Subject: Joiner's workbench for school workshops

Hello,

We fit out school woodwork rooms and also sell to people with small home workshops. We need a joiner's workbench with two screw vises, one to hold boards upright and one to hold them flat, and with tool storage underneath. We expect to take 1,500 a year.

Rooms are tight. With both vises fully open, handles included, the bench should stay within 1.8 by 1.15 m. The working surface should be 780 to 860 mm high. Two adults have to lift the bench, so keep it under 75 kg.

Upright boards are up to 130 mm thick, and a long one must be able to stand on the floor while it is gripped. Opening that far should take no more than 20 turns. Flat boards are of any length from 150 mm to 1.1 m, and nothing may stand above the face being planed. A push of 100 N on either handle should clamp with at least 3 kN, and the grip must hold when the hand lets go. Strong pupils will heave with 250 N, and that must not break anything.

People kneel on benches. A load of 1,500 N anywhere along the worktop must neither damage the bench nor tip it.

The storage holds about 30 kg of tools. We want a cupboard in which a 450 mm plane can stand on end, and at least five drawers that take 250 mm chisels and can't be pulled out by accident. Tools in use need a place where they don't roll off or get in the way of a wide board.

The rooms are heated and dry in winter and damp in summer. The top must not split, and the frame has to stay tight through years of planing.

Regards,
Purchasing, school workshops

# The design

**What the brief comes down to**

Lengths run from the left end of the bench, depths from its back. A hand on a handle slid right out works at about 180 mm, so 100 N gives 18 Nm and 250 N gives 45 Nm. I take friction at greased threads and thrust faces as 0.15.

**1. An upright board that reaches the floor: a shoulder vise**

An ordinary front vise has its screw and guide bars under the jaw, and they stop a long board just below the top. A shoulder vise carries its screw in an arm outside the work, so nothing crosses the gap below it. The arm stands 195 mm off the bench edge. The pad takes 44 mm of that, which leaves 151 mm of opening.

The price is an arm that the screw levers outwards. At 45 Nm the screw pushes with 45,000 / 5.1 mm = 8.8 kN. An M12 tie rod runs through arm and block into the slab. The screw acts 295 mm from the arm's fixed end and the rod 177 mm, so the rod carries 8.8 × 295/177 = 14.7 kN, or 174 MPa on 84 mm². The dowelled joints are spared that pull.

**2. A flat board of any length: dogs and a framed tail vise**

A plain end vise with its screw in the middle of the 495 mm top would push about 210 mm away from a dog row at the front edge. At 3 kN its guides would take 630 Nm. The framed tail vise has its screw at 400 mm depth and its dogs at 460, so the offset is 60 mm and the moment 180 Nm.

The vise travels 142 mm and the dog holes are at most 120 mm apart, so no board length falls between two settings. The dogs grip from about 120 to 1,310 mm. The holes lean 2° towards the work, so a loaded dog presses the board down. The dogs are aluminium, which is kinder to a plane iron than steel. A leaf spring holds each at its height, below the face being planed.

**3. One thread for speed and grip: Tr 36 × 10**

- Tr 36 × 6 needs 130/6 = 22 turns, which is too many.
- Tr 30 × 10 is quick, but its 7.3° lead angle needs a friction above 0.12 to hold.
- Tr 36 × 10 opens 130 mm in 13 turns. Its lead angle is 5.9°, so it holds down to a friction of 0.10.

The screws are C45 steel and run in 60 mm long cast-iron nuts. The shoulder screw ends in a ball, so the pad can tilt 3° to tapered work.

**4. A top that can swell**

The top is beech. The front board and dog strip are 92 mm deep, because they take the vises and dogs. The two boards behind them are 60 mm thick, which saves about 174 × 1,200 × 32 mm, or 4.7 kg. Behind these is a 164 mm wide well for tools in use. Its back rail is level with the top, so a wide board lies across both.

The slab is held at its front and grows towards the well. The rear boards' end tongues lie dry in the end caps, with about 3.4 mm to spare before they meet the grooves' round corners. The well bottom hangs on slots that allow 4.5 mm each way.

The right cap holds the tail vise's nut. At 45 Nm it is pulled with 45,000 / 6.3 mm = 7.1 kN. An M12 bolt at 336 mm depth draws the cap against the slab's shoulders. Pivoting about the slab's rear edge at 184 mm, it carries 7.1 × 216/152 = 10.1 kN.

**5. Five legs and a bolted frame**

Two glued pine trestles are joined by three stretchers. A fully glued frame can't be tightened once it has worked loose, so the stretchers sit in 8 mm housings and are drawn up by M8 bolts and cross dowels. The left trestle has a third leg under the shoulder block.

The tail vise's guides start 935 mm from the left end, so the far trestle stands inside them, at 825 to 860 mm. Its foot is 90 mm wide and moves the tipping edge out to about 915.

**6. Storage between the trestles**

The cupboard is 516 mm high inside. Beside it are six drawers, 280 mm wide inside. The cabinet rests on the front stretcher, is screwed to the rear ones, and stands 1 mm clear of each trestle. A screw through the divider stops each drawer at 200 mm.

**Making 1,500 a year**

- Beech and pine: planed, sawn, then routed and bored on a CNC router. Pockets have round corners.
- Dog holes: routed as open slots in the side of a board and closed when it is glued up, so no mortiser is needed.
- Tail vise corners: finger-jointed, long grain glued to long grain.
- Panels: cut from stock MDF and plywood.
- Vise screws: turned, threaded, cross-drilled and zinc-plated.
- Nuts and pad: cast iron, then machined. The pad has 2° draft and is painted.
- Dogs: milled from aluminium and tumbled.
- Garter plate and dog springs: cut from sheet and strip; the springs are then bent.
- Hubs and knobs: turned beech. Handles: beech rod.
- Finish: oil on the top, varnish on the base, glue faces masked.
- Bought: bolts, tie rod, washers, wood screws, dowels, pins, hinges and catch.

**Assembly**

1. Glue the two trestles and the cabinet carcass.
2. Bolt the stretchers between the trestles, lower the carcass in and screw it to the rear stretchers.
3. Screw the nuts into arm and right cap. Glue up boards, dog strip, block, arm and left cap, and tighten the tie rod.
4. Bolt on the right cap, then fit the well.
5. Slide the tail vise frame on from the front. Screw on its back runner and the guide blocks.
6. Lower the top onto its pegs and drive the lag screws from below.
7. Grease the screws' threads and thrust faces. Fit screws, pad, garter plate, hubs, handles, knobs and dogs.
8. Fit the drawers, their stop screws and the door. Wax the slides.

**Check against the brief**

- Space, 1.8 × 1.15 m: met, 1,624 × 1,009 mm with both vises open.
- Height, 780 to 860 mm: met, 820 mm.
- Mass, 75 kg: estimated at 66 kg, to be weighed. That leaves 9 kg for the floor runners that tipping calls for.
- Upright boards, 130 mm, down to the floor: met, 151 mm. Such a board stands in front of the cupboard door and blocks it.
- 20 turns: met, 13.
- Flat boards, 150 mm to 1.1 m: met, about 120 to 1,310 mm, with the dogs below the planed face. With the slides' play, the vise's working side can lift about 0.6 mm (estimate).
- 3 kN at 100 N, shoulder vise: met when greased, 18,000 / 5.1 mm = 3.5 kN.
- 3 kN at 100 N, tail vise: missed. Collar friction brings it to 18,000 / 6.3 mm = 2.9 kN, and the slides take more when it is wide open. About 125 N is needed. Before release the tail handle must become 80 mm longer: 100 N × 260 mm = 26 Nm, against the 125 N × 180 mm = 22.5 Nm needed. A 250 N heave then gives 65 Nm there, so handle, dogs, vise frame, right cap and cap bolt have to be worked out again.
- Grip holds when let go: met by the lead angle, 5.9° against a friction angle of 8.8°; to be tested under planing.
- 250 N on a handle: the handle sees 250 × 140 mm / 1,340 mm³ = 26 MPa and the arm about 24 MPa, both low for beech, which breaks at about 100 MPa. The 35 mm washer on the arm presses about 18 MPa and will bed in, so the tie rod needs retightening. Before release this washer must become a 44 mm one, like that at the rod's other end: about 11 MPa. If friction drops to 0.10, the screw pushes with 11.4 kN and the rod sees about 226 MPa, so its strength class has to be fixed to suit. To be tested.
- 1,500 N, strength: met on the slab. One 87 × 60 mm board alone would see 6 MPa with the load 1,050 mm from the left end, and 12 MPa with it at the slab's right end, against the same 100 MPa. The well bottom, the back rail, the end caps, the shoulder vise's arm and the tail vise are to be tested.
- 1,500 N, tipping: **missed at the tail end.** The empty bench resists with about 66 × 9.81 × 0.317 m = 205 Nm, enough for 1,500 N out to about 1,050 mm. At the very end about 450 N tips it, and whoever kneels there goes over with it. Before release two floor runners, fixed to both trestles' feet behind the bench's front edge, must reach out to 1,370 mm: even on the wide-open vise, 1,500 N × 0.14 m = 210 Nm then meets 66 × 9.81 × 0.772 m = 500 Nm. Their bending and joints have to be worked out, and they cost weight and toe room. The model doesn't have these runners yet, and its tail handle is still the short one. The left end holds: 1,500 N × 0.125 m = 188 Nm meets 66 × 9.81 × 0.473 m = 306 Nm. The back edge and the arm's outer corner lie 66 and 97 mm outside the feet; tipping there has yet to be worked out.
- Storage: sizes met, 516 mm of height for the 450 mm plane and six drawers 280 mm wide for 250 mm chisels, each stopped by its screw. The drawer grooves are to be tested with 30 kg of tools.
- Tools in use: met, they lie in the well, 60 mm below the working face.
- Tight frame: the bolts can be retightened; to be tested over years of planing.
- Dry winters and damp summers: room to move is built in; to be tested over a year.

design.py (build123d, millimetres) builds the pieces and their assembly, and ends with product, the parts list, where each made piece names the folder of its shop programs. Part 1 of 2:

FILE: design.py
"""Joiner's workbench with shoulder vise, tail vise, tool well and cabinet."""
from math import radians, sin, sqrt, tan

from build123d import *


# Top
HEIGHT, LENGTH = 820, 1370
FRAME_H, CAP_T, EDGE_R = 92, 55, 3
BACK_RAIL_T, WELL_W = 20, 164
BOARD_W, SLAB_L = 87, 1200
SLAB_T = 60
FRONT_W, FRONT_L, STRIP_W = 92, 950, 45
BLOCK, ARM_T, ARM_L, ARM_R = 195, 60, 395, 8
SLAB_X = BACK_RAIL_T + WELL_W
MIDDLE_X = SLAB_X + BOARD_W
FRONT_X = MIDDLE_X + BOARD_W
STRIP_X = FRONT_X + FRONT_W
EDGE_X = STRIP_X + STRIP_W
ARM_X = EDGE_X + BLOCK
DEPTH = ARM_X + ARM_T
JAW_Y, RIGHT_Y, UNDER_Z = CAP_T + FRONT_L, CAP_T + SLAB_L, HEIGHT - FRAME_H
HOLDFAST_D, HOLDFAST_AT = 38, (29, 295)
SEAT_PLAY, FIT, RUN, CORNER_R = 0.1, 0.2, 0.5, 4.5  # play of round seats, housings and slides; corner left by the router
TONGUE_T, TONGUE_L, TONGUE_DROP, SWELL = 15, 15, 19, 7  # a shoulder above and below bears on each cap
CORNER_LAP, CORNER_DROPS = 35, (20, 45)  # the back rail lies in the caps' rebates
WELL_T, WELL_LAP, WELL_GROOVE, WELL_SLOT = 9, 28, 10, (13, 5)
WELL_SCREW_YS = range(60, SLAB_L, 270)
DOWEL_D, DOWEL_L, DOWEL_DROPS = 10, 50, (22, 70)
FRONT_DOWEL_X, STRIP_DOWEL_X, BLOCK_DOWEL_Y = 67, 33, 65
SEAM_YS = range(85, SLAB_L, 353)  # dowels that keep the boards level while they are glued
TIE_Y, TIE_DROP, TIE_L, TIE_HOLE = 177, 32, 430, 13  # M12 tie rod
WASHER_D, WASHER_T, WASHER_SEAT = 35, 5, 37  # DIN 6340 M12 on the arm's face, and its counterbore
CAP_WASHER_D, CAP_WASHER_T = 30, 6  # DIN 7349 M12 on end grain, clear of the moving jaw's heel that slides under its pocket
TIMBER_WASHER_D, TIMBER_WASHER_T, TIMBER_SEAT = 44, 4, 46  # ISO 7094 M12 on the hidden side grain, and its counterbore
TIE_POCKET, CAP_POCKET = (34, 56, 51), (50, 32, 39)
CAP_BOLT_X, CAP_BOLT_DROP, CAP_BOLT_L, CAP_BOLT_SUNK, CAP_NUT_Y = 336, 42, 160, 13, 1165  # M12 bolt that holds the tail vise's pull

# Dog holes and dogs
DOG_W, DOG_HEAD, DOG_PITCH = 20, 26, 120
DOG_YS = [39] + [131 + DOG_PITCH * i for i in range(7)]
VISE_DOG_YS = [45 + DOG_PITCH * i for i in range(3)]
DOG_LEAN, DOG_STEP, DOG_T, DOG_L, DOG_SUNK = 2, 28, 19, 125, 8  # its foot stands out below, to be pushed up
LEAF_W, LEAF_T, LEAF_R, LEAF_RECESS, LEAF_HOLE_D = 10, 0.8, 3.5, 7, 3.2
LEAF_FOOT, LEAF_ARM, LEAF_TIP, LEAF_RISE, LEAF_DIP = 18, 41, 14, 10, 29
LEAF_FREE = 4.5  # degrees that the spring is bent further than it sits
LEAF_TAPPED, LEAF_DRILLED = 7, 10  # M3
LEAF_X, LEAF_Y, LEAF_Z, LEAF_HOLE_Z = DOG_T / 2 - LEAF_RECESS, (DOG_W - DOG_HEAD) / 2, -DOG_STEP, LEAF_FOOT / 3

# Vise screws: DIN 103 Tr 36 x 10, right hand; threads, collar and ball tip are greased
THREAD_D, LEAD, FLANK = 36, 10, 15
ROOT_D, NUT_BORE, NUT_ROOT_D, ROOT_W, BACKLASH = 25, 26, 37, 3.4, 0.4
HUB_BORE, SHANK_L, HUB_PIN_D, HUB_PIN_Z = 24, 34, 10, 23
CENTRE_DEPTH = 4  # 60 degree centre hole in the tip
SHANK_D = HUB_BORE - SEAT_PLAY
THREAD_EASE = (THREAD_D - SHANK_D) / 2
NUT_D, NUT_L, NUT_MOUTH_D, FLANGE_D, FLANGE_T, FLANGE_PCD = 46, 60, 36, 72, 8, 60
HUB_D, HUB_END_D, HUB_L, HUB_STRAIGHT, HUB_R, HANDLE_Z = 80, 66, 98, 45, 4, 52
HUB_PIN_L, HUB_PIN_REACH, DRIFT_D = 70, 36, 5  # a drift drives the pin out from the far side
HANDLE_D, HANDLE_L = 24, 268
KNOB_D, KNOB_NECK_D, KNOB_FLARE, KNOB_L, KNOB_R, KNOB_BORE = 34, 28, 9, 27, 12, 15
HANDLE_TRAVEL = HANDLE_L / 2 - KNOB_BORE - HUB_D / 2

# Shoulder vise
SCREW_Y, SCREW_DROP, HANDLE_OFFSET = 295, FRAME_H / 2, 60
PAD_D, PAD_T, PAD_R, PAD_L, PAD_ROOT_D, PAD_NECK_D, PAD_DRAFT = 70, 17, 6, 44, 48, 38, 2
TIP_D, SOCKET_D, SOCKET_L = 23.7, 24, 28
BALL_Z, SEAT_ANGLE, PAD_TILT = 11, 118, 3  # the tip is a ball in a conical seat, so that the pad tilts to tapered work
PAD_PIN_D, PAD_PIN_L, PAD_PIN_Z, NECK_D, NECK = 6, 30, 17, 17, (13, 33)  # the pins hook behind the ball
BALL_FLAT_R = sqrt((TIP_D / 2) ** 2 - BALL_Z ** 2)
SEAT_DEPTH = SOCKET_L - BALL_Z + TIP_D / 2 / sin(radians(SEAT_ANGLE / 2))
PAD_PIN_YS = -SOCKET_D / 2, SOCKET_D / 2
SHOULDER_THREAD = (45, 249)
TIP_X = EDGE_X + PAD_L - SOCKET_L
SHOULDER_OPENING = BLOCK - PAD_L

# Tail vise
VISE_H, REAR_JAW_T, REAR_JAW_L, REAR_JAW_R = 105, 45, 280, 12
AJAR, TAIL_TURN = 2, 39
TAIL_X, TAIL_DROP = 400, 60
MOVING_JAW_T, JAW_HEEL_X, JAW_DOWEL_Y = 100, 225, 75
FINGER_T, JAW_FINGER_W = VISE_H / 5, 26  # both corners of the frame are finger-jointed
COVER_T, COVER_LEDGE, BACKING_T = 15, 15, 6
RIB_T, RIB_W, RIB_DROP = 16, 8, 28  # the backing's rib runs in the cap's nose and holds the working side level
SLIDE, COVER_GAP = 1, 1.5  # side play that outlasts the swelling of runners and cover
RUNNER_X, RUNNER_W, RUNNER_T, RUNNER_LAP, RUNNER_SCREW_YS = 250, 40, 30, 20, (30, 75, 338)
GUIDE_W, GUIDE_T, GUIDE_DROP = 40, 25, 5
KEEPER_T, KEEPER_H, KEEPER_R, KEEPER_Y = 50, 63, 15, 935
INNER_SCREW_XS, OUTER_X, OUTER_SCREW_XS = (434, 474), 205, (230, 350)
PLATE_L, PLATE_W, PLATE_T, PLATE_R, PLATE_HOLES = 96, 80, 10, 8, (76, 60)  # its screws lie outside the hub
TAIL_THREAD_L, RELIEF_L, COLLAR_L, END_PLAY = 196, 20, 6, 0.3
VISE_Y, REAR_JAW_Y = JAW_Y + AJAR, LENGTH - REAR_JAW_T
COVER_Y = VISE_Y + MOVING_JAW_T
NOSE_X = STRIP_X - BACKING_T - SLIDE
TAIL_TIP_Y, TAIL_NUT_Y = COVER_Y + 2, RIGHT_Y - FLANGE_T
PLATE_Z = LENGTH - TAIL_TIP_Y
TAIL_SHANK_Z = PLATE_Z + PLATE_T + COLLAR_L
TAIL_OPENING = TAIL_NUT_Y - COVER_Y
OUTER_Y = RIGHT_Y + (CAP_T - KEEPER_T) / 2
FINGER_ZS, FINGER_SLOT = [-FINGER_T * (i + 0.5) for i in range(5)], FINGER_T + FIT / 2
OUTER_FINGERS, INNER_FINGERS = FINGER_ZS[::2], FINGER_ZS[1::2]
# Where each screw's groove crosses its x axis, so that it meshes with its nut
SHOULDER_PHASE = (ARM_X - TIP_X + LEAD / 2) % LEAD
TAIL_PHASE = (TAIL_NUT_Y - TAIL_TIP_Y + LEAD / 2 + LEAD * TAIL_TURN / 360) % LEAD

# Base
TRESTLE_T, LEFT_Y, FAR_Y, BASE_R = 35, 125, 825, 2
LEG_W, LEG_XS = 70, (150, 435, 638)
FOOT_H, FOOT_X, FOOT_R, LONG_FOOT_L = 65, 66, 12, 664
SHORT_FOOT_L, SHORT_FOOT_W = 453, 90  # it reaches out under the tail vise's overhang
TOP_RAIL_H, TOP_RAIL_X, BEARER_XS = 65, 100, (215, 350)
LEG_DOWEL_D, LEG_DOWEL_L, LEG_DOWELS = 14, 80, (-19, 19)
PEG_X, LAG_X, LAG_L = 315, 378, 100
LEG_L = UNDER_Z - TOP_RAIL_H - FOOT_H
STRETCHER_T, STRETCHER_R, HOUSING, REAR_STRETCHER_H = 28, 5, 8, 70
REAR_STRETCHER_ZS, FRONT_STRETCHER_X, FRONT_STRETCHER_Z, FRONT_STRETCHER_H = (177, 602), 443, 118, 36
BOLT_L, BOLT_HOLE, BARREL_D, BARREL_L = 120, 9, 12, 20  # M8 connector bolt and cross dowel
BARREL_AT = BOLT_L - 10
CABINET_Y = LEFT_Y + TRESTLE_T
SPAN = FAR_Y - CABINET_Y

# Cabinet
CABINET_X, CABINET_FRONT = LEG_XS[0] + STRETCHER_T / 2, FRONT_STRETCHER_X + STRETCHER_T / 2
SIDE_Z, SIDE_H, DIVIDER_Y = 100, 590, 470
SIDE_T, DECK_T, BACK_T, DADO, REBATE, DECK_DADO, HINGE_ROOM = 15, 12, 6, 6, 8, 4, 3
DRAWERS, DRAWER_PITCH, DRAWER_GAP, DRAWER_FRONT_T = 6, 86, 1, 15
PULL_W, PULL_H, PULL_R = 100, 20, 15
BOX_T, BOX_H, BOX_INSET, BOX_GROOVE, BOTTOM_T, BOTTOM_Z = 9, 64, 12, 5, 6, 6
DRAWER_OUT, STOP_D, STOP_L = 200, 6.3, 25  # a screw through the divider stops each drawer by its back
DOOR_T, DOOR_W, DOOR_H, DOOR_Z, DOOR_SWING = 15, 310, 550, 118, 92
DOOR_PULL_Z, DOOR_PULL_DEPTH = 550, 30
HINGE_L, HINGE_W, HINGE_T, KNUCKLE_D, HINGE_ZS = 60, 40, 1.5, 6.5, (203, 541)
HINGE_PIN_D, HINGE_TIP, HINGE_HOLE_X, HINGE_HOLE_YS = 3.5, 1.9, 13, (-21, 0, 21)
CATCH_Z, CATCH_H, CATCH_SCREWS, CATCH_SCREW_Y, STRIKE_T, STRIKE_SCREWS = 630, 13, (-17.5, 17.5), 7.4, 1.2, (-15.5, 15.5)
BACK_SCREW_YS = (130, 517)
FLOOR_Z = FRONT_STRETCHER_Z + FRONT_STRETCHER_H / 2
INSIDE_Z, INSIDE_H = FLOOR_Z + DECK_T, DRAWERS * DRAWER_PITCH
ROOF_Z = INSIDE_Z + INSIDE_H
CARCASS_Y, CARCASS_L = CABINET_Y + SLIDE, SPAN - 2 * SLIDE
DECK_X, DECK_Y = CABINET_X + BACK_T, CARCASS_Y + SIDE_T - DADO
DECK_W, DECK_L = CABINET_FRONT - DECK_X, CARCASS_L - 2 * (SIDE_T - DADO)
BAY_W = CARCASS_Y + CARCASS_L - DIVIDER_Y - 2 * SIDE_T
BAY_Y = DIVIDER_Y + SIDE_T + BAY_W / 2
DRAWER_ZS = [INSIDE_Z + DRAWER_GAP + DRAWER_PITCH * i for i in range(DRAWERS)]
DRAWER_W, DRAWER_H = BAY_W - 2 * DRAWER_GAP, DRAWER_PITCH - 2 * DRAWER_GAP
BOX_L, BOX_Y = DECK_W - DRAWER_FRONT_T + BOX_GROOVE, DRAWER_W / 2 - BOX_INSET - BOX_T / 2
BOX_Z, BOTTOM_W = BOTTOM_Z + BOTTOM_T, BAY_W + 2 * (DADO - RUN)
STOP_X, STOP_ZS = BOX_T + DRAWER_OUT + STOP_D / 2, [z + BOX_Z + BOX_H / 2 for z in DRAWER_ZS]
DOOR_X, DOOR_Y = CABINET_FRONT + 1, CABINET_Y + KNUCKLE_D
HINGE_X, POLE_X = DOOR_X + DOOR_T + RUN + KNUCKLE_D / 2, DOOR_X - STRIKE_T

X, Y, Z = Vector(1, 0, 0), Vector(0, 1, 0), Vector(0, 0, 1)
HANGING, STANDING, SUNK = (Align.MIN, Align.MIN, Align.MAX), (Align.CENTER, Align.CENTER, Align.MIN), (Align.CENTER, Align.CENTER, Align.MAX)
FLANGE_HOLES = [p.position for p in PolarLocations(FLANGE_PCD / 2, 4, 45)]
PLATE_SPOTS = [p.position for p in GridLocations(*PLATE_HOLES, 2, 2)]


def facing(way, *spots):
    return [Location(Plane(spot, z_dir=way)) for spot in spots]


def drill(face, d, depth, *spots, sink=0):
    """Holes into the face that looks this way, countersunk if asked."""
    with Locations(*facing(face, *spots)):
        if sink:
            CounterSinkHole(d / 2, sink / 2, depth, counter_sink_angle=90)
        else:
            Cylinder(d / 2, depth, align=SUNK, mode=Mode.SUBTRACT)


def dowel_holes(face, *spots):
    drill(face, DOWEL_D, DOWEL_L / 2 + 1, *spots)


def leg_dowel_holes(face, *spots):
    drill(face, LEG_DOWEL_D, LEG_DOWEL_L / 2 + 1, *spots)


def cut(corner, *size):
    """A square groove or rebate, from its least corner."""
    with Locations(corner):
        Box(*size, align=Align.MIN, mode=Mode.SUBTRACT)


def mortise(face, at, w, h, depth, r=CORNER_R):
    """A routed pocket, w along x, in a face that looks along y."""
    with Locations(Plane(at, x_dir=X, z_dir=face)):
        add(rounded_bar(w, h, depth, r).moved(Pos(0, 0, -depth)), mode=Mode.SUBTRACT)


def rounded_bar(w, h, length, r):
    with BuildPart(mode=Mode.PRIVATE) as bar:
        with BuildSketch():
            RectangleRounded(w, h, r)
        extrude(amount=length)
    return bar.part


def round_top(*sides):
    """Rounds the working face's edges on these sides."""
    rim = faces().sort_by(Axis.Z)[-1].edges()
    fillet([e for side in sides for e in rim.group_by(Axis((0, 0, 0), side))[-1]], EDGE_R)


def panel(*size):
    with BuildPart() as board:
        Box(*size, align=Align.MIN)
    return board.part


# ---- Top: the working face of each piece is z = 0
# The boards are glued bare, sanded flat as one top and then oiled; each is drawn and planned at its finished size

def cap_grooves(face, y):
    """The slab's tongues lie dry in one groove, with room to swell, and the well bottom's end in the other."""
    mortise(face, (MIDDLE_X, y, -TONGUE_DROP - TONGUE_T / 2), 2 * (BOARD_W + SWELL), TONGUE_T + FIT, TONGUE_L + 1)
    mortise(face, (0, y, -SLAB_T - WELL_T / 2), 2 * (SLAB_X + WELL_LAP + SWELL), WELL_T + FIT, WELL_GROOVE)


def seam_spots(x, length):
    return [(x, y, -SLAB_T / 2) for y in SEAM_YS if y < length]


def make_left_cap():
    with BuildPart() as cap:
        Box(DEPTH, CAP_T, FRAME_H, align=HANGING)
        round_top(-X, -Y, X)
        cut((0, CAP_T - CORNER_LAP, -FRAME_H), BACK_RAIL_T, CORNER_LAP, FRAME_H)
        cap_grooves(Y, CAP_T)
        xs = FRONT_X + FRONT_DOWEL_X, STRIP_X + STRIP_DOWEL_X, ARM_X + ARM_T / 2
        dowel_holes(Y, *[(x, CAP_T, -drop) for x in xs for drop in DOWEL_DROPS])
        drill(-X, 3.5, 42, *[(BACK_RAIL_T, CAP_T - CORNER_LAP / 2, -drop) for drop in CORNER_DROPS])
    return cap.part


def make_right_cap():
    with BuildPart() as cap:
        Box(NOSE_X, CAP_T, FRAME_H, align=HANGING)
        round_top(-X, Y)
        cut((0, 0, -FRAME_H), BACK_RAIL_T, CORNER_LAP, FRAME_H)
        cut((FRONT_X, 0, -COVER_T - RUN), FRONT_W, CAP_T, COVER_T + RUN)  # the vise's cover slides over the nose
        cut((NOSE_X - RIB_W, 0, -RIB_DROP - RIB_T - RUN / 2), RIB_W, CAP_T, RIB_T + RUN)
        runner_way(0, CAP_T, 0)
        cap_grooves(-Y, 0)
        drill(-Y, NUT_D + FIT, CAP_T, (TAIL_X, 0, -TAIL_DROP))
        drill(-Y, 2.8, 24, *[(TAIL_X + p.X, 0, p.Y - TAIL_DROP) for p in FLANGE_HOLES])
        for d, depth in (TIMBER_SEAT, CAP_BOLT_SUNK), (TIE_HOLE, CAP_T):
            drill(Y, d, depth, (CAP_BOLT_X, CAP_T, -CAP_BOLT_DROP))
        drill(-X, 3.5, 42, *[(BACK_RAIL_T, CORNER_LAP / 2, -drop) for drop in CORNER_DROPS])
        drill(-Z, 4.2, 39, *[(x, CAP_T / 2, -FRAME_H) for x in OUTER_SCREW_XS])
    return cap.part


def make_back_rail():
    with BuildPart() as rail:
        with Locations((0, -CORNER_LAP, 0)):
            Box(BACK_RAIL_T, SLAB_L + 2 * CORNER_LAP, FRAME_H, align=HANGING)
        round_top(-X)
        cut((BACK_RAIL_T - WELL_GROOVE, -CORNER_LAP, -SLAB_T - WELL_T - FIT / 2), WELL_GROOVE, LENGTH, WELL_T + FIT)
        drill(-X, 5.5, BACK_RAIL_T, *[(0, y, -drop) for y in (-CORNER_LAP / 2, SLAB_L + CORNER_LAP / 2) for drop in CORNER_DROPS], sink=10)
    return rail.part


def make_well_bottom():
    """Glued into the back rail, which it keeps straight; the slab moves over it on slots."""
    housed = WELL_GROOVE - RUN
    with BuildPart() as bottom:
        with Locations((-WELL_W - housed, -housed, 0)):
            Box(WELL_W + housed + WELL_LAP, SLAB_L + 2 * housed, WELL_T, align=Align.MIN)
        with BuildSketch():
            with Locations(*[(WELL_LAP / 2, y) for y in WELL_SCREW_YS]):
                SlotOverall(*WELL_SLOT)
        extrude(amount=WELL_T, mode=Mode.SUBTRACT)
    return bottom.part


def slab_board():
    Box(BOARD_W, SLAB_L, SLAB_T, align=HANGING)
    with Locations((0, -TONGUE_L, -TONGUE_DROP)):
        Box(BOARD_W, SLAB_L + 2 * TONGUE_L, TONGUE_T, align=HANGING)


def make_rear_board():
    with BuildPart() as board:
        slab_board()
        round_top(-X)
        dowel_holes(X, *seam_spots(BOARD_W, SLAB_L))
        drill(-Z, 2.8, 23, *[(WELL_LAP / 2, y, -SLAB_T) for y in WELL_SCREW_YS])
    return board.part


def make_middle_board():
    with BuildPart() as board:
        slab_board()
        dowel_holes(-X, *seam_spots(0, SLAB_L))
        dowel_holes(X, *seam_spots(BOARD_W, FRONT_L))
        for y, (w, l, h) in (TIE_Y, TIE_POCKET), (CAP_NUT_Y - CAP_T - CAP_POCKET[1] / 2, CAP_POCKET):
            with Locations((BOARD_W, y, -SLAB_T)):
                add(rounded_bar(2 * w, l, h, 9), mode=Mode.SUBTRACT)
        drill(-Y, TIE_HOLE, RIGHT_Y - CAP_NUT_Y, (CAP_BOLT_X - MIDDLE_X, CAP_NUT_Y - CAP_T, -CAP_BOLT_DROP))
        drill(-Z, DOWEL_D + 2, DOWEL_L / 2 + 1, *[(PEG_X - MIDDLE_X, y + TRESTLE_T / 2 - CAP_T, -SLAB_T) for y in (LEFT_Y, FAR_Y)])
    return board.part


def make_front_board():
    with BuildPart() as board:
        Box(FRONT_W, FRONT_L, FRAME_H, align=HANGING)
        drill(Z, HOLDFAST_D, FRAME_H, (*HOLDFAST_AT, 0))
        drill(X, TIE_HOLE, FRONT_W, (FRONT_W, TIE_Y, -TIE_DROP))
        dowel_holes(-Y, *[(FRONT_DOWEL_X, 0, -drop) for drop in DOWEL_DROPS])
        for face, x in (-X, 0), (X, FRONT_W):
            dowel_holes(face, *seam_spots(x, FRONT_L))
        drill(-Z, 5.5, 36, *[(LAG_X - FRONT_X, y + TRESTLE_T / 2 - CAP_T, -FRAME_H) for y in (LEFT_Y, FAR_Y)])
        drill(-Z, 4.2, 39, (INNER_SCREW_XS[0] - FRONT_X, KEEPER_Y + KEEPER_T / 2 - CAP_T, -FRAME_H))
    return board.part


def dog_shape(top, bottom, thickness=DOG_W, play=0):
    """A dog, or its slot: the head overhangs toward +y and rests on a sloping step."""
    back, nose, step = play - DOG_HEAD / 2, DOG_HEAD / 2 - play, DOG_HEAD - DOG_W
    with BuildPart(mode=Mode.PRIVATE) as shape:
        with BuildSketch(Plane.YZ):
            Polygon((back, top), (back, bottom), (nose - step, bottom), (nose - step, -DOG_STEP - play - step), (nose, -DOG_STEP - play), (nose, top), align=None)
            fillet(vertices().sort_by(Axis.Y)[2:4], CORNER_R)
        extrude(amount=thickness / 2, both=True)
    return shape.part


def dog_places(ys, turn):
    return [Pos(DOG_W / 2, y, 0) * Rot(0, 0, turn) * Rot(-DOG_LEAN, 0, 0) for y in ys]

def make_dog_strip():
    with BuildPart() as strip:
        Box(STRIP_W, FRONT_L, FRAME_H, align=HANGING)
        round_top(X, Y)
        with Locations(*dog_places(DOG_YS, 0)):
            add(dog_shape(5, -FRAME_H - 5), mode=Mode.SUBTRACT)
        drill(X, TIE_HOLE, STRIP_W, (STRIP_W, TIE_Y, -TIE_DROP))
        dowel_holes(-Y, *[(STRIP_DOWEL_X, 0, -drop) for drop in DOWEL_DROPS])
        dowel_holes(-X, *seam_spots(0, FRONT_L))
        dowel_holes(X, *[(STRIP_W, BLOCK_DOWEL_Y, -drop) for drop in DOWEL_DROPS])
        drill(-Z, 4.2, 39, (INNER_SCREW_XS[1] - STRIP_X, KEEPER_Y + KEEPER_T / 2 - CAP_T, -FRAME_H))
    return strip.part

def make_shoulder_block():
    with BuildPart() as block:
        Box(BLOCK, BLOCK, FRAME_H, align=HANGING)
        round_top(Y)
        drill(X, TIE_HOLE + 2, BLOCK, (BLOCK, TIE_Y, -TIE_DROP))  # room to swell across the rod
        for face, x in (-X, 0), (X, BLOCK):
            dowel_holes(face, *[(x, BLOCK_DOWEL_Y, -drop) for drop in DOWEL_DROPS])
    return block.part


def make_arm():
    with BuildPart() as arm:
        Box(ARM_T, ARM_L, FRAME_H, align=HANGING)
        round_top(X, Y)
        with Locations((ARM_T / 2, 0, -FRAME_H)):  # rounded corners of the free end
            add(rounded_bar(ARM_T, 2 * ARM_L, FRAME_H, ARM_R), mode=Mode.INTERSECT)
        drill(-X, FLANGE_D + 1, FLANGE_T, (0, SCREW_Y, -SCREW_DROP))
        drill(-X, NUT_D + FIT, ARM_T, (0, SCREW_Y, -SCREW_DROP))
        drill(-X, 2.8, 24, *[(FLANGE_T, SCREW_Y + p.X, p.Y - SCREW_DROP) for p in FLANGE_HOLES])
        for d, depth in (WASHER_SEAT, WASHER_T), (TIE_HOLE, ARM_T):
            drill(X, d, depth, (ARM_T, TIE_Y, -TIE_DROP))
        dowel_holes(-X, *[(0, BLOCK_DOWEL_Y, -drop) for drop in DOWEL_DROPS])
        dowel_holes(-Y, *[(ARM_T / 2, 0, -drop) for drop in DOWEL_DROPS])
    return arm.part


# ---- Screws and what turns with them: z runs along the axis, toward the handle

def turned(*outline):
    with BuildPart(mode=Mode.PRIVATE) as body:
        with BuildSketch(Plane.XZ):
            Polygon(*[(d / 2, z) for d, z in outline], align=None)
        revolve(axis=Axis.Z)
    return body.part


def cut_thread(root_d, mouth_d, root_w, phase, start, end):
    """One turn of the trapezoidal groove, taken away at each lead."""
    mouth_w = root_w + abs(mouth_d - root_d) * tan(radians(FLANK))
    with BuildPart(mode=Mode.PRIVATE) as groove:
        with BuildSketch(Plane.XZ):
            Polygon((root_d / 2, -root_w / 2), (mouth_d / 2, -mouth_w / 2), (mouth_d / 2, mouth_w / 2), (root_d / 2, root_w / 2), align=None)
        sweep(path=Edge.make_helix(LEAD, LEAD, root_d / 2), is_frenet=True)
    with Locations(*[(0, 0, phase + turn * LEAD) for turn in range(start // LEAD - 2, end // LEAD + 1)]):
        add(groove.part, mode=Mode.SUBTRACT)


def threaded_length(start, end, tip_d):
    return turned((0, start), (tip_d, start), (THREAD_D, start + THREAD_EASE), (THREAD_D, end - THREAD_EASE), (SHANK_D, end), (0, end))


def screw_ends(z):
    """The centre hole in the tip, and the hub's shank from z on."""
    Cone(CENTRE_DEPTH * tan(radians(30)), 0, CENTRE_DEPTH, align=STANDING, mode=Mode.SUBTRACT)
    add(turned((0, z), (SHANK_D, z), (SHANK_D, z + SHANK_L - 1), (SHANK_D - 2, z + SHANK_L), (0, z + SHANK_L)))
    drill(-Y, HUB_PIN_D, SHANK_D, (0, -SHANK_D / 2, z + HUB_PIN_Z))


def make_shoulder_screw():
    start, end = SHOULDER_THREAD
    with BuildPart() as screw:
        add(threaded_length(start, end, TIP_D))
        cut_thread(ROOT_D, THREAD_D + 1, ROOT_W + BACKLASH, SHOULDER_PHASE, start, end)
        with BuildSketch(Plane.XZ):  # ball tip
            with BuildLine():
                side = Polyline((BALL_FLAT_R, 0), (0, 0), (0, start), (TIP_D / 2, start), (TIP_D / 2, BALL_Z))
                TangentArc(side @ 1, side @ 0, tangent=(0, -1))
            make_face()
        revolve(axis=Axis.Z)
        add(turned((NECK_D, NECK[0]), (THREAD_D, NECK[0]), (THREAD_D, NECK[1]), (NECK_D, NECK[1])), mode=Mode.SUBTRACT)
        screw_ends(end)
    return screw.part


def make_tail_screw():
    journal, groove, collar = TAIL_THREAD_L + RELIEF_L, PLATE_Z - END_PLAY, PLATE_Z + PLATE_T + END_PLAY
    with BuildPart() as screw:
        add(threaded_length(0, TAIL_THREAD_L, SHANK_D))
        cut_thread(ROOT_D, THREAD_D + 1, ROOT_W + BACKLASH, TAIL_PHASE, 0, TAIL_THREAD_L)
        add(turned((0, TAIL_THREAD_L), (SHANK_D, TAIL_THREAD_L), (SHANK_D, journal), (THREAD_D, journal), (THREAD_D, groove), (SHANK_D, groove),
                   (SHANK_D, collar), (THREAD_D, collar), (THREAD_D, TAIL_SHANK_Z), (0, TAIL_SHANK_Z)))
        screw_ends(TAIL_SHANK_Z)
    return screw.part


def make_vise_nut():
    sink = (NUT_MOUTH_D - NUT_BORE) / 2
    with BuildPart() as nut:
        add(turned((NUT_MOUTH_D, 0), (FLANGE_D, 0), (FLANGE_D, FLANGE_T), (NUT_D, FLANGE_T), (NUT_D, NUT_L - 1), (NUT_D - 2, NUT_L),
                   (NUT_MOUTH_D, NUT_L), (NUT_BORE, NUT_L - sink), (NUT_BORE, sink)))
        cut_thread(NUT_ROOT_D, NUT_BORE - 1, ROOT_W, 0, 0, NUT_L)
        drill(-Z, 4.5, FLANGE_T, *FLANGE_HOLES, sink=8)
    return nut.part


def pad_casting():
    rim = PAD_D / 2 - PAD_T * tan(radians(PAD_DRAFT))
    with BuildPart() as pad:
        with BuildSketch(Plane.XZ):
            Polygon((0, 0), (PAD_D / 2, 0), (rim, PAD_T), (PAD_ROOT_D / 2, PAD_T), (PAD_NECK_D / 2, PAD_L), (0, PAD_L), align=None)
            for d, r in (2 * rim, PAD_R), (PAD_ROOT_D, PAD_R / 2):
                fillet(vertices().sort_by_distance((d / 2, PAD_T))[0], r)
        revolve(axis=Axis.Z)
    return pad.part


def make_pad():
    apex, cone = PAD_L - SEAT_DEPTH, SOCKET_D / 2 / tan(radians(SEAT_ANGLE / 2))
    with BuildPart() as pad:
        add(pad_casting())
        add(turned((0, apex), (SOCKET_D, apex + cone), (SOCKET_D, PAD_L), (0, PAD_L)), mode=Mode.SUBTRACT)
        drill(X, PAD_PIN_D, PAD_D, *[(PAD_D / 2, y, PAD_L - SOCKET_L + PAD_PIN_Z) for y in PAD_PIN_YS])
    return pad.part


def make_hub():
    with BuildPart() as hub:
        with BuildSketch(Plane.XZ):
            with BuildLine():
                side = Polyline((HUB_END_D / 2, HUB_L), (0, HUB_L), (0, 0), (HUB_D / 2, 0), (HUB_D / 2, HUB_STRAIGHT))
                TangentArc(side @ 1, side @ 0, tangent=(0, 1))
            make_face()
            fillet([v for v in vertices() if v.X > 1 and abs(v.Y - HUB_STRAIGHT) > 1], HUB_R)
        revolve(axis=Axis.Z)
        drill(-Z, HUB_BORE, SHANK_L + 1, (0, 0, 0))
        drill(X, HANDLE_D + RUN, HUB_D, (HUB_D / 2, 0, HANDLE_Z))
        with Locations(*facing(-Y, (0, HUB_PIN_REACH, HUB_PIN_Z))):  # the pin's hole ends in the drill's point, where the drift's hole goes on
            CounterSinkHole(DRIFT_D / 2, HUB_PIN_D / 2, HUB_D, counter_sink_angle=118)
    return hub.part


def make_handle():
    with BuildPart() as handle:
        Cylinder((HANDLE_D - SEAT_PLAY) / 2, HANDLE_L)
    return handle.part


def make_knob():
    with BuildPart() as knob:
        with BuildSketch(Plane.XZ):
            Polygon((0, 0), (KNOB_NECK_D / 2, 0), (KNOB_D / 2, KNOB_FLARE), (KNOB_D / 2, KNOB_L), (0, KNOB_L), align=None)
            fillet(vertices().group_by(Axis.X)[-1], KNOB_R)
        revolve(axis=Axis.Z)
        drill(-Z, HANDLE_D, KNOB_BORE, (0, 0, 0))
    return knob.part


def make_garter_plate():
    with BuildPart() as plate:
        with BuildSketch():
            RectangleRounded(PLATE_L, PLATE_W, PLATE_R)
            with Locations((0, -PLATE_W / 2)):  # the fork drops into the screw's groove
                SlotCenterToCenter(PLATE_W, SHANK_D + RUN, rotation=90, mode=Mode.SUBTRACT)
        extrude(amount=PLATE_T)
        drill(Z, 5.5, PLATE_T, *[p + Z * PLATE_T for p in PLATE_SPOTS], sink=10)
    return plate.part


# ---- Tail vise: the working face of each piece is z = 0

def finger_slots(x, y, width, zs):
    for z in zs:
        cut((x, y, z - FINGER_SLOT / 2), STRIP_W, width, FINGER_SLOT)


def runner_way(x0, length, top):
    """The back runner slides here, between the cap and the outer guide block."""
    cut((RUNNER_X - x0 - SLIDE, 0, top - VISE_H - RUN / 2), RUNNER_W + 2 * SLIDE, length, RUNNER_T + RUN)


def runner_seat(x0, y0, length):
    """The back runner is screwed into this notch, so that the frame can be taken off the bench."""
    cut((RUNNER_X - x0 - FIT / 2, 0, -VISE_H), RUNNER_W + FIT, length, RUNNER_LAP)
    drill(-Z, 3.5, 21, *[(RUNNER_X + RUNNER_W / 2 - x0, y - y0, RUNNER_LAP - VISE_H) for y in RUNNER_SCREW_YS if 0 < y - y0 < length])


def make_moving_jaw():
    """Only its fingers and dowels take glue; the rest of its end lies dry on the vise face."""
    body, heel = STRIP_X - JAW_HEEL_X, FRONT_X + SLIDE - JAW_HEEL_X
    with BuildPart() as jaw:
        Box(body + STRIP_W, MOVING_JAW_T, VISE_H, align=HANGING)
        cut((0, 0, -SLAB_T - RUN / 2), heel, MOVING_JAW_T, SLAB_T + RUN)  # the heel runs under the slab
        cut((body, JAW_FINGER_W, -VISE_H), STRIP_W, MOVING_JAW_T, VISE_H)
        finger_slots(body, 0, JAW_FINGER_W, OUTER_FINGERS)
        round_top(-Y)
        cut((heel, MOVING_JAW_T - COVER_LEDGE - FIT, -COVER_T), FRONT_W, COVER_LEDGE + FIT, COVER_T)
        cut((TAIL_X - JAW_HEEL_X - (GUIDE_W + SLIDE) / 2, 0, -VISE_H), GUIDE_W + SLIDE, MOVING_JAW_T, VISE_H - FRAME_H - GUIDE_DROP + RUN / 2)
        runner_seat(JAW_HEEL_X, 0, MOVING_JAW_T)
        dowel_holes(X, *[(body, JAW_DOWEL_Y, -drop) for drop in DOWEL_DROPS])
    return jaw.part


def make_vise_face():
    with BuildPart() as face:
        Box(STRIP_W, LENGTH - VISE_Y, VISE_H, align=HANGING)
        finger_slots(0, 0, JAW_FINGER_W, INNER_FINGERS)
        finger_slots(0, REAR_JAW_Y - VISE_Y, REAR_JAW_T, OUTER_FINGERS)
        round_top(X, -Y)
        with Locations(*dog_places(VISE_DOG_YS, 180)):
            add(dog_shape(5, -VISE_H - 5), mode=Mode.SUBTRACT)
        dowel_holes(-X, *[(0, JAW_DOWEL_Y, -drop) for drop in DOWEL_DROPS])
    return face.part


def make_rear_jaw():
    x0 = EDGE_X - REAR_JAW_L
    with BuildPart() as jaw:
        Box(REAR_JAW_L, REAR_JAW_T, VISE_H, align=HANGING)
        round_top(Y, X)
        with Locations(Plane((REAR_JAW_L, 0, -VISE_H / 2), x_dir=X, z_dir=Y)):  # rounded corners of the free end
            add(rounded_bar(2 * REAR_JAW_L, VISE_H, REAR_JAW_T, REAR_JAW_R), mode=Mode.INTERSECT)
        finger_slots(STRIP_X - x0, 0, REAR_JAW_T, INNER_FINGERS)
        with Locations((FRONT_X + FRONT_W / 2 - x0, 0, -COVER_T)):  # ledge for the cover
            add(rounded_bar(FRONT_W, 2 * COVER_LEDGE, COVER_T, CORNER_R), mode=Mode.SUBTRACT)
        runner_seat(x0, REAR_JAW_Y - VISE_Y, REAR_JAW_T)
        drill(-Y, THREAD_D + 1, REAR_JAW_T, (TAIL_X - x0, 0, -TAIL_DROP))
        drill(Y, 3.5, 37, *[(TAIL_X - x0 + p.X, REAR_JAW_T, p.Y - TAIL_DROP) for p in PLATE_SPOTS])
    return jaw.part


def make_vise_cover():
    """Glued along its front edge; its ends lie dry on the jaws' ledges, free to swell."""
    with BuildPart() as cover:
        Box(FRONT_W - COVER_GAP, REAR_JAW_Y - COVER_Y + 2 * COVER_LEDGE, COVER_T, align=HANGING)
        fillet(edges().filter_by(Axis.Z).group_by(Axis.Y)[-1], CORNER_R)
    return cover.part


def make_slot_backing():
    length = REAR_JAW_Y - COVER_Y
    with BuildPart() as backing:
        with Locations((0, 0, -COVER_T)):
            Box(BACKING_T, length, VISE_H - COVER_T, align=HANGING)
        with Locations((-RIB_W, 0, -RIB_DROP)):
            Box(RIB_W, length, RIB_T, align=HANGING)
    return backing.part


def make_back_runner():
    """Its shoulders bear on both jaws."""
    with BuildPart() as runner:
        Box(RUNNER_W, LENGTH - VISE_Y, RUNNER_T, align=Align.MIN)
        for y, lap in (0, MOVING_JAW_T), (REAR_JAW_Y - VISE_Y, REAR_JAW_T):
            cut((0, y, RUNNER_LAP), RUNNER_W, lap, RUNNER_T)
        drill(-Z, 5.5, RUNNER_LAP, *[(RUNNER_W / 2, y, 0) for y in RUNNER_SCREW_YS], sink=10)
    return runner.part


def make_fixed_runner():
    return panel(GUIDE_W, OUTER_Y + KEEPER_T - KEEPER_Y, GUIDE_T)


def guide_block(x0, x1, screw_xs):
    with BuildPart() as block:
        Box(x1 - x0, KEEPER_T, KEEPER_H, align=HANGING)
        fillet(edges().filter_by(Axis.Y).group_by(Axis.Z)[0].sort_by(Axis.X)[-1], KEEPER_R)
        cut((TAIL_X - x0 - (GUIDE_W + FIT) / 2, 0, -GUIDE_T - GUIDE_DROP), GUIDE_W + FIT, KEEPER_T, KEEPER_H)
        drill(-Z, 6.5, KEEPER_H, *[(x - x0, KEEPER_T / 2, -KEEPER_H) for x in screw_xs], sink=12)
    return block.part


def make_inner_guide_block():
    return guide_block(FRONT_X, EDGE_X, INNER_SCREW_XS)


def make_outer_guide_block():
    with BuildPart() as block:
        add(guide_block(OUTER_X, NOSE_X, OUTER_SCREW_XS))
        runner_way(OUTER_X, KEEPER_T, FRAME_H)
    return block.part


def make_dog():
    with BuildPart() as dog:
        add(dog_shape(-DOG_SUNK, -DOG_L, DOG_T, RUN / 2))
        with BuildSketch(Plane.YZ.offset(LEAF_X)):
            with Locations((LEAF_Y, -DOG_L)):
                SlotCenterToCenter(2 * (DOG_L + LEAF_Z), LEAF_W + RUN, rotation=90)
        extrude(amount=LEAF_RECESS, mode=Mode.SUBTRACT)
        for d, depth in (3, LEAF_TAPPED), (2.5, LEAF_DRILLED):
            drill(X, d, depth, (LEAF_X, LEAF_Y, LEAF_Z - LEAF_HOLE_Z))
    return dog.part


def make_dog_spring():
    """As it sits in the dog hole; free, its arm stands further out."""
    with BuildPart() as spring:
        with BuildSketch(Plane.XZ):
            with BuildLine():
                knee = Vector(LEAF_T / 2, LEAF_FOOT)
                crest = knee + Vector(0, LEAF_ARM).rotate(Axis.Z, -LEAF_RISE)
                FilletPolyline((LEAF_T / 2, 0), knee, crest, crest + Vector(0, LEAF_TIP).rotate(Axis.Z, LEAF_DIP), radius=LEAF_R + LEAF_T / 2)
            trace(line_width=LEAF_T)
        extrude(amount=LEAF_W / 2, both=True)
        drill(X, LEAF_HOLE_D, LEAF_T, (LEAF_T, 0, LEAF_HOLE_Z))
    return spring.part


# ---- Base: each piece lies about its own middle plane

def leg(*housings):
    """Housings (x, height above the floor, size) take the stretchers, on the side toward +y or -y."""
    with BuildPart() as post:
        add(rounded_bar(LEG_W, TRESTLE_T, LEG_L, BASE_R))
        for face, z in (-Z, 0), (Z, LEG_L):
            leg_dowel_holes(face, *[(x, 0, z) for x in LEG_DOWELS])
        for face, x, z, h in housings:
            at = Vector(x, 0, z - FOOT_H) + face * TRESTLE_T / 2
            mortise(face, at, STRETCHER_T + FIT, h + FIT, HOUSING, STRETCHER_R)
            drill(face, BOLT_HOLE, TRESTLE_T, at)
    return post.part


def make_shoulder_leg():
    return leg()


def make_rear_leg():
    return leg(*[(Y, 0, z, REAR_STRETCHER_H) for z in REAR_STRETCHER_ZS])


def make_front_leg():
    return leg((-Y, FRONT_STRETCHER_X - LEG_XS[1], FRONT_STRETCHER_Z, FRONT_STRETCHER_H))


def make_hinge_leg():
    with BuildPart() as post:
        add(leg((Y, FRONT_STRETCHER_X - LEG_XS[1], FRONT_STRETCHER_Z, FRONT_STRETCHER_H)))
        drill(Y, 2.1, 19, *[(HINGE_X - HINGE_HOLE_X - LEG_XS[1], TRESTLE_T / 2, z + dz - FOOT_H) for z in HINGE_ZS for dz in HINGE_HOLE_YS], sink=4.6)
    return post.part


def foot(length, width, legs):
    with BuildPart() as sled:
        Box(length, width, FOOT_H, align=(Align.MIN, Align.CENTER, Align.MIN))
        fillet(edges().filter_by(Axis.Y).group_by(Axis.Z)[-1], FOOT_R)
        with Locations(Plane((0, 0, FOOT_H / 2), x_dir=Y, z_dir=X)):  # eased edges of the planed stock
            add(rounded_bar(width, FOOT_H, length, BASE_R), mode=Mode.INTERSECT)
        leg_dowel_holes(Z, *[(x + dx - FOOT_X, (TRESTLE_T - width) / 2, FOOT_H) for x in legs for dx in LEG_DOWELS])
    return sled.part


def make_long_foot():
    return foot(LONG_FOOT_L, TRESTLE_T, LEG_XS)


def make_short_foot():
    return foot(SHORT_FOOT_L, SHORT_FOOT_W, LEG_XS[:2])

def top_rail(legs):
    """Its raised bearer carries the thinner slab."""
    length, (a, b), high = legs[-1] + LEG_W / 2 - TOP_RAIL_X, [x - TOP_RAIL_X for x in BEARER_XS], TOP_RAIL_H + FRAME_H - SLAB_T
    with BuildPart() as rail:
        with BuildSketch(Plane.XZ):
            Polygon((0, 0), (length, 0), (length, TOP_RAIL_H), (b, TOP_RAIL_H), (b, high), (a, high), (a, TOP_RAIL_H), (0, TOP_RAIL_H), align=None)
            fillet(vertices().group_by(Axis.Y)[1].sort_by(Axis.X)[1:3], 6.5)
        extrude(amount=TRESTLE_T / 2, both=True)
        leg_dowel_holes(-Z, *[(x + dx - TOP_RAIL_X, 0, 0) for x in legs for dx in LEG_DOWELS])
        dowel_holes(Z, (PEG_X - TOP_RAIL_X, 0, high))
        drill(-Z, BOLT_HOLE, TOP_RAIL_H, (LAG_X - TOP_RAIL_X, 0, 0))
    return rail.part


def make_long_top_rail():
    return top_rail(LEG_XS)


def make_short_top_rail():
    return top_rail(LEG_XS[:2])

def stretcher(h, *pilots):
    """Lies along y, about its own middle."""
    half = SPAN / 2 + HOUSING
    with BuildPart() as rail:
        with Locations(Plane.XZ.offset(-half)):
            add(rounded_bar(STRETCHER_T, h, 2 * half, STRETCHER_R))
        for end in -Y, Y:
            drill(end, BOLT_HOLE, BOLT_L - TRESTLE_T + HOUSING + 6, end * half)
            drill(-Z, BARREL_D + FIT, (h + BARREL_L + 1) / 2, end * (SPAN / 2 + TRESTLE_T - BARREL_AT) - Z * h / 2)
        for spot in pilots:
            drill(X, 2.4, 20, spot)
    return rail.part


def make_rear_stretcher():
    return stretcher(REAR_STRETCHER_H, *[(STRETCHER_T / 2, y - DECK_L / 2, 0) for y in BACK_SCREW_YS])


def make_front_stretcher():
    return stretcher(FRONT_STRETCHER_H)


# ---- Cabinet

def drawer_grooves(y, z0):
    """The drawers' bottoms run in these, waxed."""
    for z in DRAWER_ZS:
        cut((0, y, z + BOTTOM_Z - z0), CABINET_FRONT - CABINET_X, DADO, BOTTOM_T + 2 * RUN)


def cabinet_side(front, inner_y):
    """The rebate and the dadoes lie in the face at inner_y."""
    with BuildPart() as side:
        Box(front - CABINET_X, SIDE_T, SIDE_H, align=Align.MIN)
        mortise(-Y, (CABINET_FRONT - CABINET_X, 0, 0), 2 * STRETCHER_T + FIT, 2 * (FLOOR_Z - SIDE_Z), SIDE_T)  # rests on the front stretcher
        cut((0, inner_y - REBATE, 0), BACK_T, 2 * REBATE, SIDE_H)
        for z in FLOOR_Z, ROOF_Z:
            cut((0, inner_y - DADO, z - SIDE_Z - FIT / 2), front, 2 * DADO, DECK_T + FIT)
    return side.part


def make_left_side():
    return cabinet_side(CABINET_FRONT - HINGE_ROOM, SIDE_T)


def make_right_side():
    with BuildPart() as side:
        add(cabinet_side(CABINET_FRONT, 0))
        drawer_grooves(0, SIDE_Z)
    return side.part


def make_divider():
    z0 = INSIDE_Z - DECK_DADO
    with BuildPart() as divider:
        Box(DECK_W, SIDE_T, INSIDE_H + 2 * DECK_DADO, align=Align.MIN)
        drawer_grooves(SIDE_T - DADO, z0)
        drill(-Y, 2.1, 10, *[(POLE_X - CATCH_SCREW_Y - DECK_X, 0, CATCH_Z + dz - z0) for dz in CATCH_SCREWS])
        drill(-Y, 5, SIDE_T, *[(STOP_X, 0, z - z0) for z in STOP_ZS], sink=8)
    return divider.part


def make_deck():
    with BuildPart() as deck:
        Box(DECK_W, DECK_L, DECK_T, align=Align.MIN)
        cut((0, DIVIDER_Y - DECK_Y - FIT / 2, DECK_T - DECK_DADO), DECK_W, SIDE_T + FIT, DECK_DADO)
    return deck.part


def make_cabinet_back():
    with BuildPart() as back:
        with Locations((0, DADO - REBATE, 0)):
            Box(BACK_T, DECK_L + 2 * (REBATE - DADO), INSIDE_H + 2 * DECK_T, align=Align.MIN)
        drill(X, 4.5, BACK_T, *[(BACK_T, y, z - FLOOR_Z) for y in BACK_SCREW_YS for z in REAR_STRETCHER_ZS], sink=8)
    return back.part


def make_door():
    with BuildPart() as door:
        with BuildSketch(Plane.YZ):
            Rectangle(DOOR_W, DOOR_H, align=Align.MIN)
            with Locations((DOOR_W, DOOR_PULL_Z - DOOR_Z)):  # finger pull
                RectangleRounded(2 * DOOR_PULL_DEPTH, PULL_W, PULL_R, mode=Mode.SUBTRACT)
        extrude(amount=DOOR_T)
        drill(-Y, 2.5, 20, *[(HINGE_X - HINGE_HOLE_X - DOOR_X, 0, z + dz - DOOR_Z) for z in HINGE_ZS for dz in HINGE_HOLE_YS], sink=4.6)
        drill(-X, 2.1, 11, *[(0, DIVIDER_Y - CATCH_H / 2 - DOOR_Y, CATCH_Z + dz - DOOR_Z) for dz in STRIKE_SCREWS])
    return door.part


def make_drawer_front():
    with BuildPart() as front:
        with BuildSketch(Plane.YZ):
            Rectangle(DRAWER_W, DRAWER_H, align=(Align.CENTER, Align.MIN))
            with Locations((0, DRAWER_H)):  # finger pull
                RectangleRounded(PULL_W, 2 * PULL_H, PULL_R, mode=Mode.SUBTRACT)
        extrude(amount=DRAWER_FRONT_T)
        cut((0, -DRAWER_W / 2, BOTTOM_Z - FIT / 2), BOX_GROOVE + 1, DRAWER_W, BOTTOM_T + FIT)
        for y in -BOX_Y, BOX_Y:
            cut((0, y - (BOX_T + FIT) / 2, BOTTOM_Z), BOX_GROOVE, BOX_T + FIT, DRAWER_H)
    return front.part


def make_drawer_side():
    return panel(BOX_L - BOX_T + DECK_DADO, BOX_T, BOX_H)


def make_drawer_back():
    """Its ends stand out past the sides, and one meets the stop screw."""
    with BuildPart() as back:
        Box(BOX_T, DRAWER_W, BOX_H, align=(Align.MIN, Align.CENTER, Align.MIN))
        for y in -BOX_Y, BOX_Y:
            cut((BOX_T - DECK_DADO, y - (BOX_T + FIT) / 2, 0), DECK_DADO, BOX_T + FIT, BOX_H)
    return back.part


def make_drawer_bottom():
    return panel(BOX_L, BOTTOM_W, BOTTOM_T)


# ---- Bought parts: screw recesses and the flutes of dowels and grooved pins are left off

def make_wood_screw(d, length):
    return turned((0, 0), (2 * d, 0), (d, -d / 2), (d, 1.2 * d - length), (0.08 * d, -length), (0, -length))


def make_pan_screw(d, length):
    return turned((0, 0.75 * d), (1.3 * d, 0.75 * d), (1.9 * d, 0.4 * d), (1.9 * d, 0), (d, 0), (d, 1.2 * d - length), (0.08 * d, -length), (0, -length))


def make_euro_screw():
    return turned((0, 0), (8, 0), (STOP_D, (STOP_D - 8) / 2), (STOP_D, 1 - STOP_L), (STOP_D - 2, -STOP_L), (0, -STOP_L))


def make_button_screw():
    return turned((0, 1.65), (2.3, 1.65), (5.2, 0.66), (5.7, 0.25), (5.7, 0), (3, 0), (3, -5.64), (2.3, -6), (0, -6))


def hexagon(across, height):
    with BuildPart(mode=Mode.PRIVATE) as prism:
        with BuildSketch():
            RegularPolygon(across / 2, 6, major_radius=False)
        extrude(amount=height)
    return prism.part


def make_lag_screw():
    with BuildPart() as screw:
        add(hexagon(13, 5.5))
        add(turned((0, 0), (8, 0), (8, 9 - LAG_L), (0.6, -LAG_L), (0, -LAG_L)))
    return screw.part


def m12_hexagon(height, bore):
    with BuildPart(mode=Mode.PRIVATE) as body:
        add(hexagon(18, height))
        add(turned((bore, 0), (18, 0), (21, 1.2), (21, height - 1.2), (18, height), (bore, height)), mode=Mode.INTERSECT)
    return body.part


def make_tie_nut():
    return m12_hexagon(10.8, 12)


def make_lock_nut():
    with BuildPart() as nut:
        add(make_tie_nut())
        add(turned((12, 10.8), (16.9, 10.8), (16.9, 13.2), (14.4, 14.4), (12, 14.4)))
    return nut.part


def make_rod(length):
    return turned((0, 0), (12, 0), (12, 0.6 - length), (10.8, -length), (0, -length))


def make_cap_bolt():
    with BuildPart() as bolt:
        add(m12_hexagon(7.5, 0))
        add(make_rod(CAP_BOLT_L))
    return bolt.part


def make_washer(hole, d, t):
    return turned((hole, 0), (d, 0), (d, t), (hole, t))


def make_dowel(d, length):
    with BuildPart() as dowel:
        Cylinder(d / 2, length)
        chamfer(edges().filter_by(GeomType.CIRCLE), 1.5)
    return dowel.part


def make_connector_bolt():
    with BuildPart() as bolt:
        add(turned((0, 3.3), (14, 3.3), (19, 1.8), (19, 0), (7.1, 0), (7.1, 35 - BOLT_L), (8, 35 - BOLT_L), (8, 0.75 - BOLT_L), (6.5, -BOLT_L), (0, -BOLT_L)))
        add(hexagon(5, 3.1).moved(Pos(0, 0, 0.2)), mode=Mode.SUBTRACT)
    return bolt.part


def make_cross_dowel():
    """Hangs from its slotted end; the thread runs along x."""
    with BuildPart() as barrel:
        Cylinder(BARREL_D / 2, BARREL_L, align=SUNK)
        chamfer(edges().filter_by(GeomType.CIRCLE), 0.5)
        drill(X, 8, BARREL_D, (BARREL_D / 2, 0, -BARREL_L / 2))
        Box(BARREL_D, 1.5, 1.5, align=SUNK, mode=Mode.SUBTRACT)
    return barrel.part


def make_spring_pin(d, length, wall, taper):
    """Hangs from one end; the slot looks toward -y."""
    with BuildPart() as pin:
        Cylinder(d / 2, length, align=SUNK)
        chamfer(edges().filter_by(GeomType.CIRCLE), taper, wall / 2)
        Hole(d / 2 - wall)
        Box(0.12 * d, d, length, align=(Align.CENTER, Align.MAX, Align.MAX), mode=Mode.SUBTRACT)
    return pin.part


def on_hinge_axis(y):
    """A hinge lies open on z = 0, its pin along y."""
    return Location((0, y, KNUCKLE_D / 2), (90, 0, 0))


def hinge_tip():
    with BuildPart(mode=Mode.PRIVATE) as tip:
        Cylinder(KNUCKLE_D / 2, HINGE_TIP)
        fillet(edges().filter_by(GeomType.CIRCLE), 0.4)
    return tip.part


def hinge_leaf(side, knuckle_ys, knuckle_l):
    web = KNUCKLE_D / 2 + 0.2
    with BuildPart() as leaf:
        with Locations((side * (HINGE_W / 2 + web) / 2, 0, 0)):
            Box(HINGE_W / 2 - web, HINGE_L, HINGE_T, align=STANDING)
        with Locations(*[(side * web / 2, y, 0) for y in knuckle_ys]):
            Box(web, knuckle_l, HINGE_T, align=STANDING)
        with Locations(*map(on_hinge_axis, knuckle_ys)):
            Cylinder(KNUCKLE_D / 2, knuckle_l)
        with Locations(on_hinge_axis(0)):
            Cylinder(HINGE_PIN_D / 2 + 0.05, HINGE_L, mode=Mode.SUBTRACT)
        drill(Z, 4, HINGE_T, *[(side * HINGE_HOLE_X, y, HINGE_T) for y in HINGE_HOLE_YS], sink=7.4)
    return leaf.part


def make_leg_leaf():
    return hinge_leaf(1, [0], HINGE_L / 3 - 0.2)


def make_door_leaf():
    with BuildPart() as leaf:
        add(hinge_leaf(-1, [end * (HINGE_L / 3 + 0.05) for end in (-1, 1)], HINGE_L / 3 - 0.1))
        with Locations(on_hinge_axis(-(HINGE_L + HINGE_TIP) / 2)):
            add(hinge_tip())
        with Locations(on_hinge_axis(1.5 - HINGE_L / 2)):  # the lower tip's plug
            Cylinder(HINGE_PIN_D / 2 + 0.05, 4)
    return leaf.part


def make_hinge_pin():
    with BuildPart() as pin:
        with Locations(on_hinge_axis((HINGE_L + HINGE_TIP) / 2)):
            add(hinge_tip())
        with Locations(on_hinge_axis(2.2)):
            Cylinder(HINGE_PIN_D / 2, HINGE_L - 3.4)
    return pin.part


def make_catch():
    """Seats on z = 0, and is set toward the strike in its slots."""
    with BuildPart() as catch:
        with Locations((0, CATCH_SCREW_Y, 0)):
            add(rounded_bar(46, 13.2, 3, 3))
            Box(24, 13.2, CATCH_H, align=STANDING)
        with BuildSketch():
            with Locations(*[(x, CATCH_SCREW_Y) for x in CATCH_SCREWS]):
                SlotOverall(6, 3.5, rotation=90)
        extrude(amount=3, mode=Mode.SUBTRACT)
        cut((-10.2, 0, CATCH_H / 2 - 4.7), 20.4, 12.6, 9.4)
    return catch.part


def make_catch_magnet():
    """Its poles meet the strike at y = 0."""
    with BuildPart() as magnet:
        with Locations((0, 0, CATCH_H / 2)):
            Box(20, 11.8, 9, align=(Align.CENTER, Align.MIN, Align.CENTER))
            Box(20, 4, 6, mode=Mode.SUBTRACT)
    return magnet.part
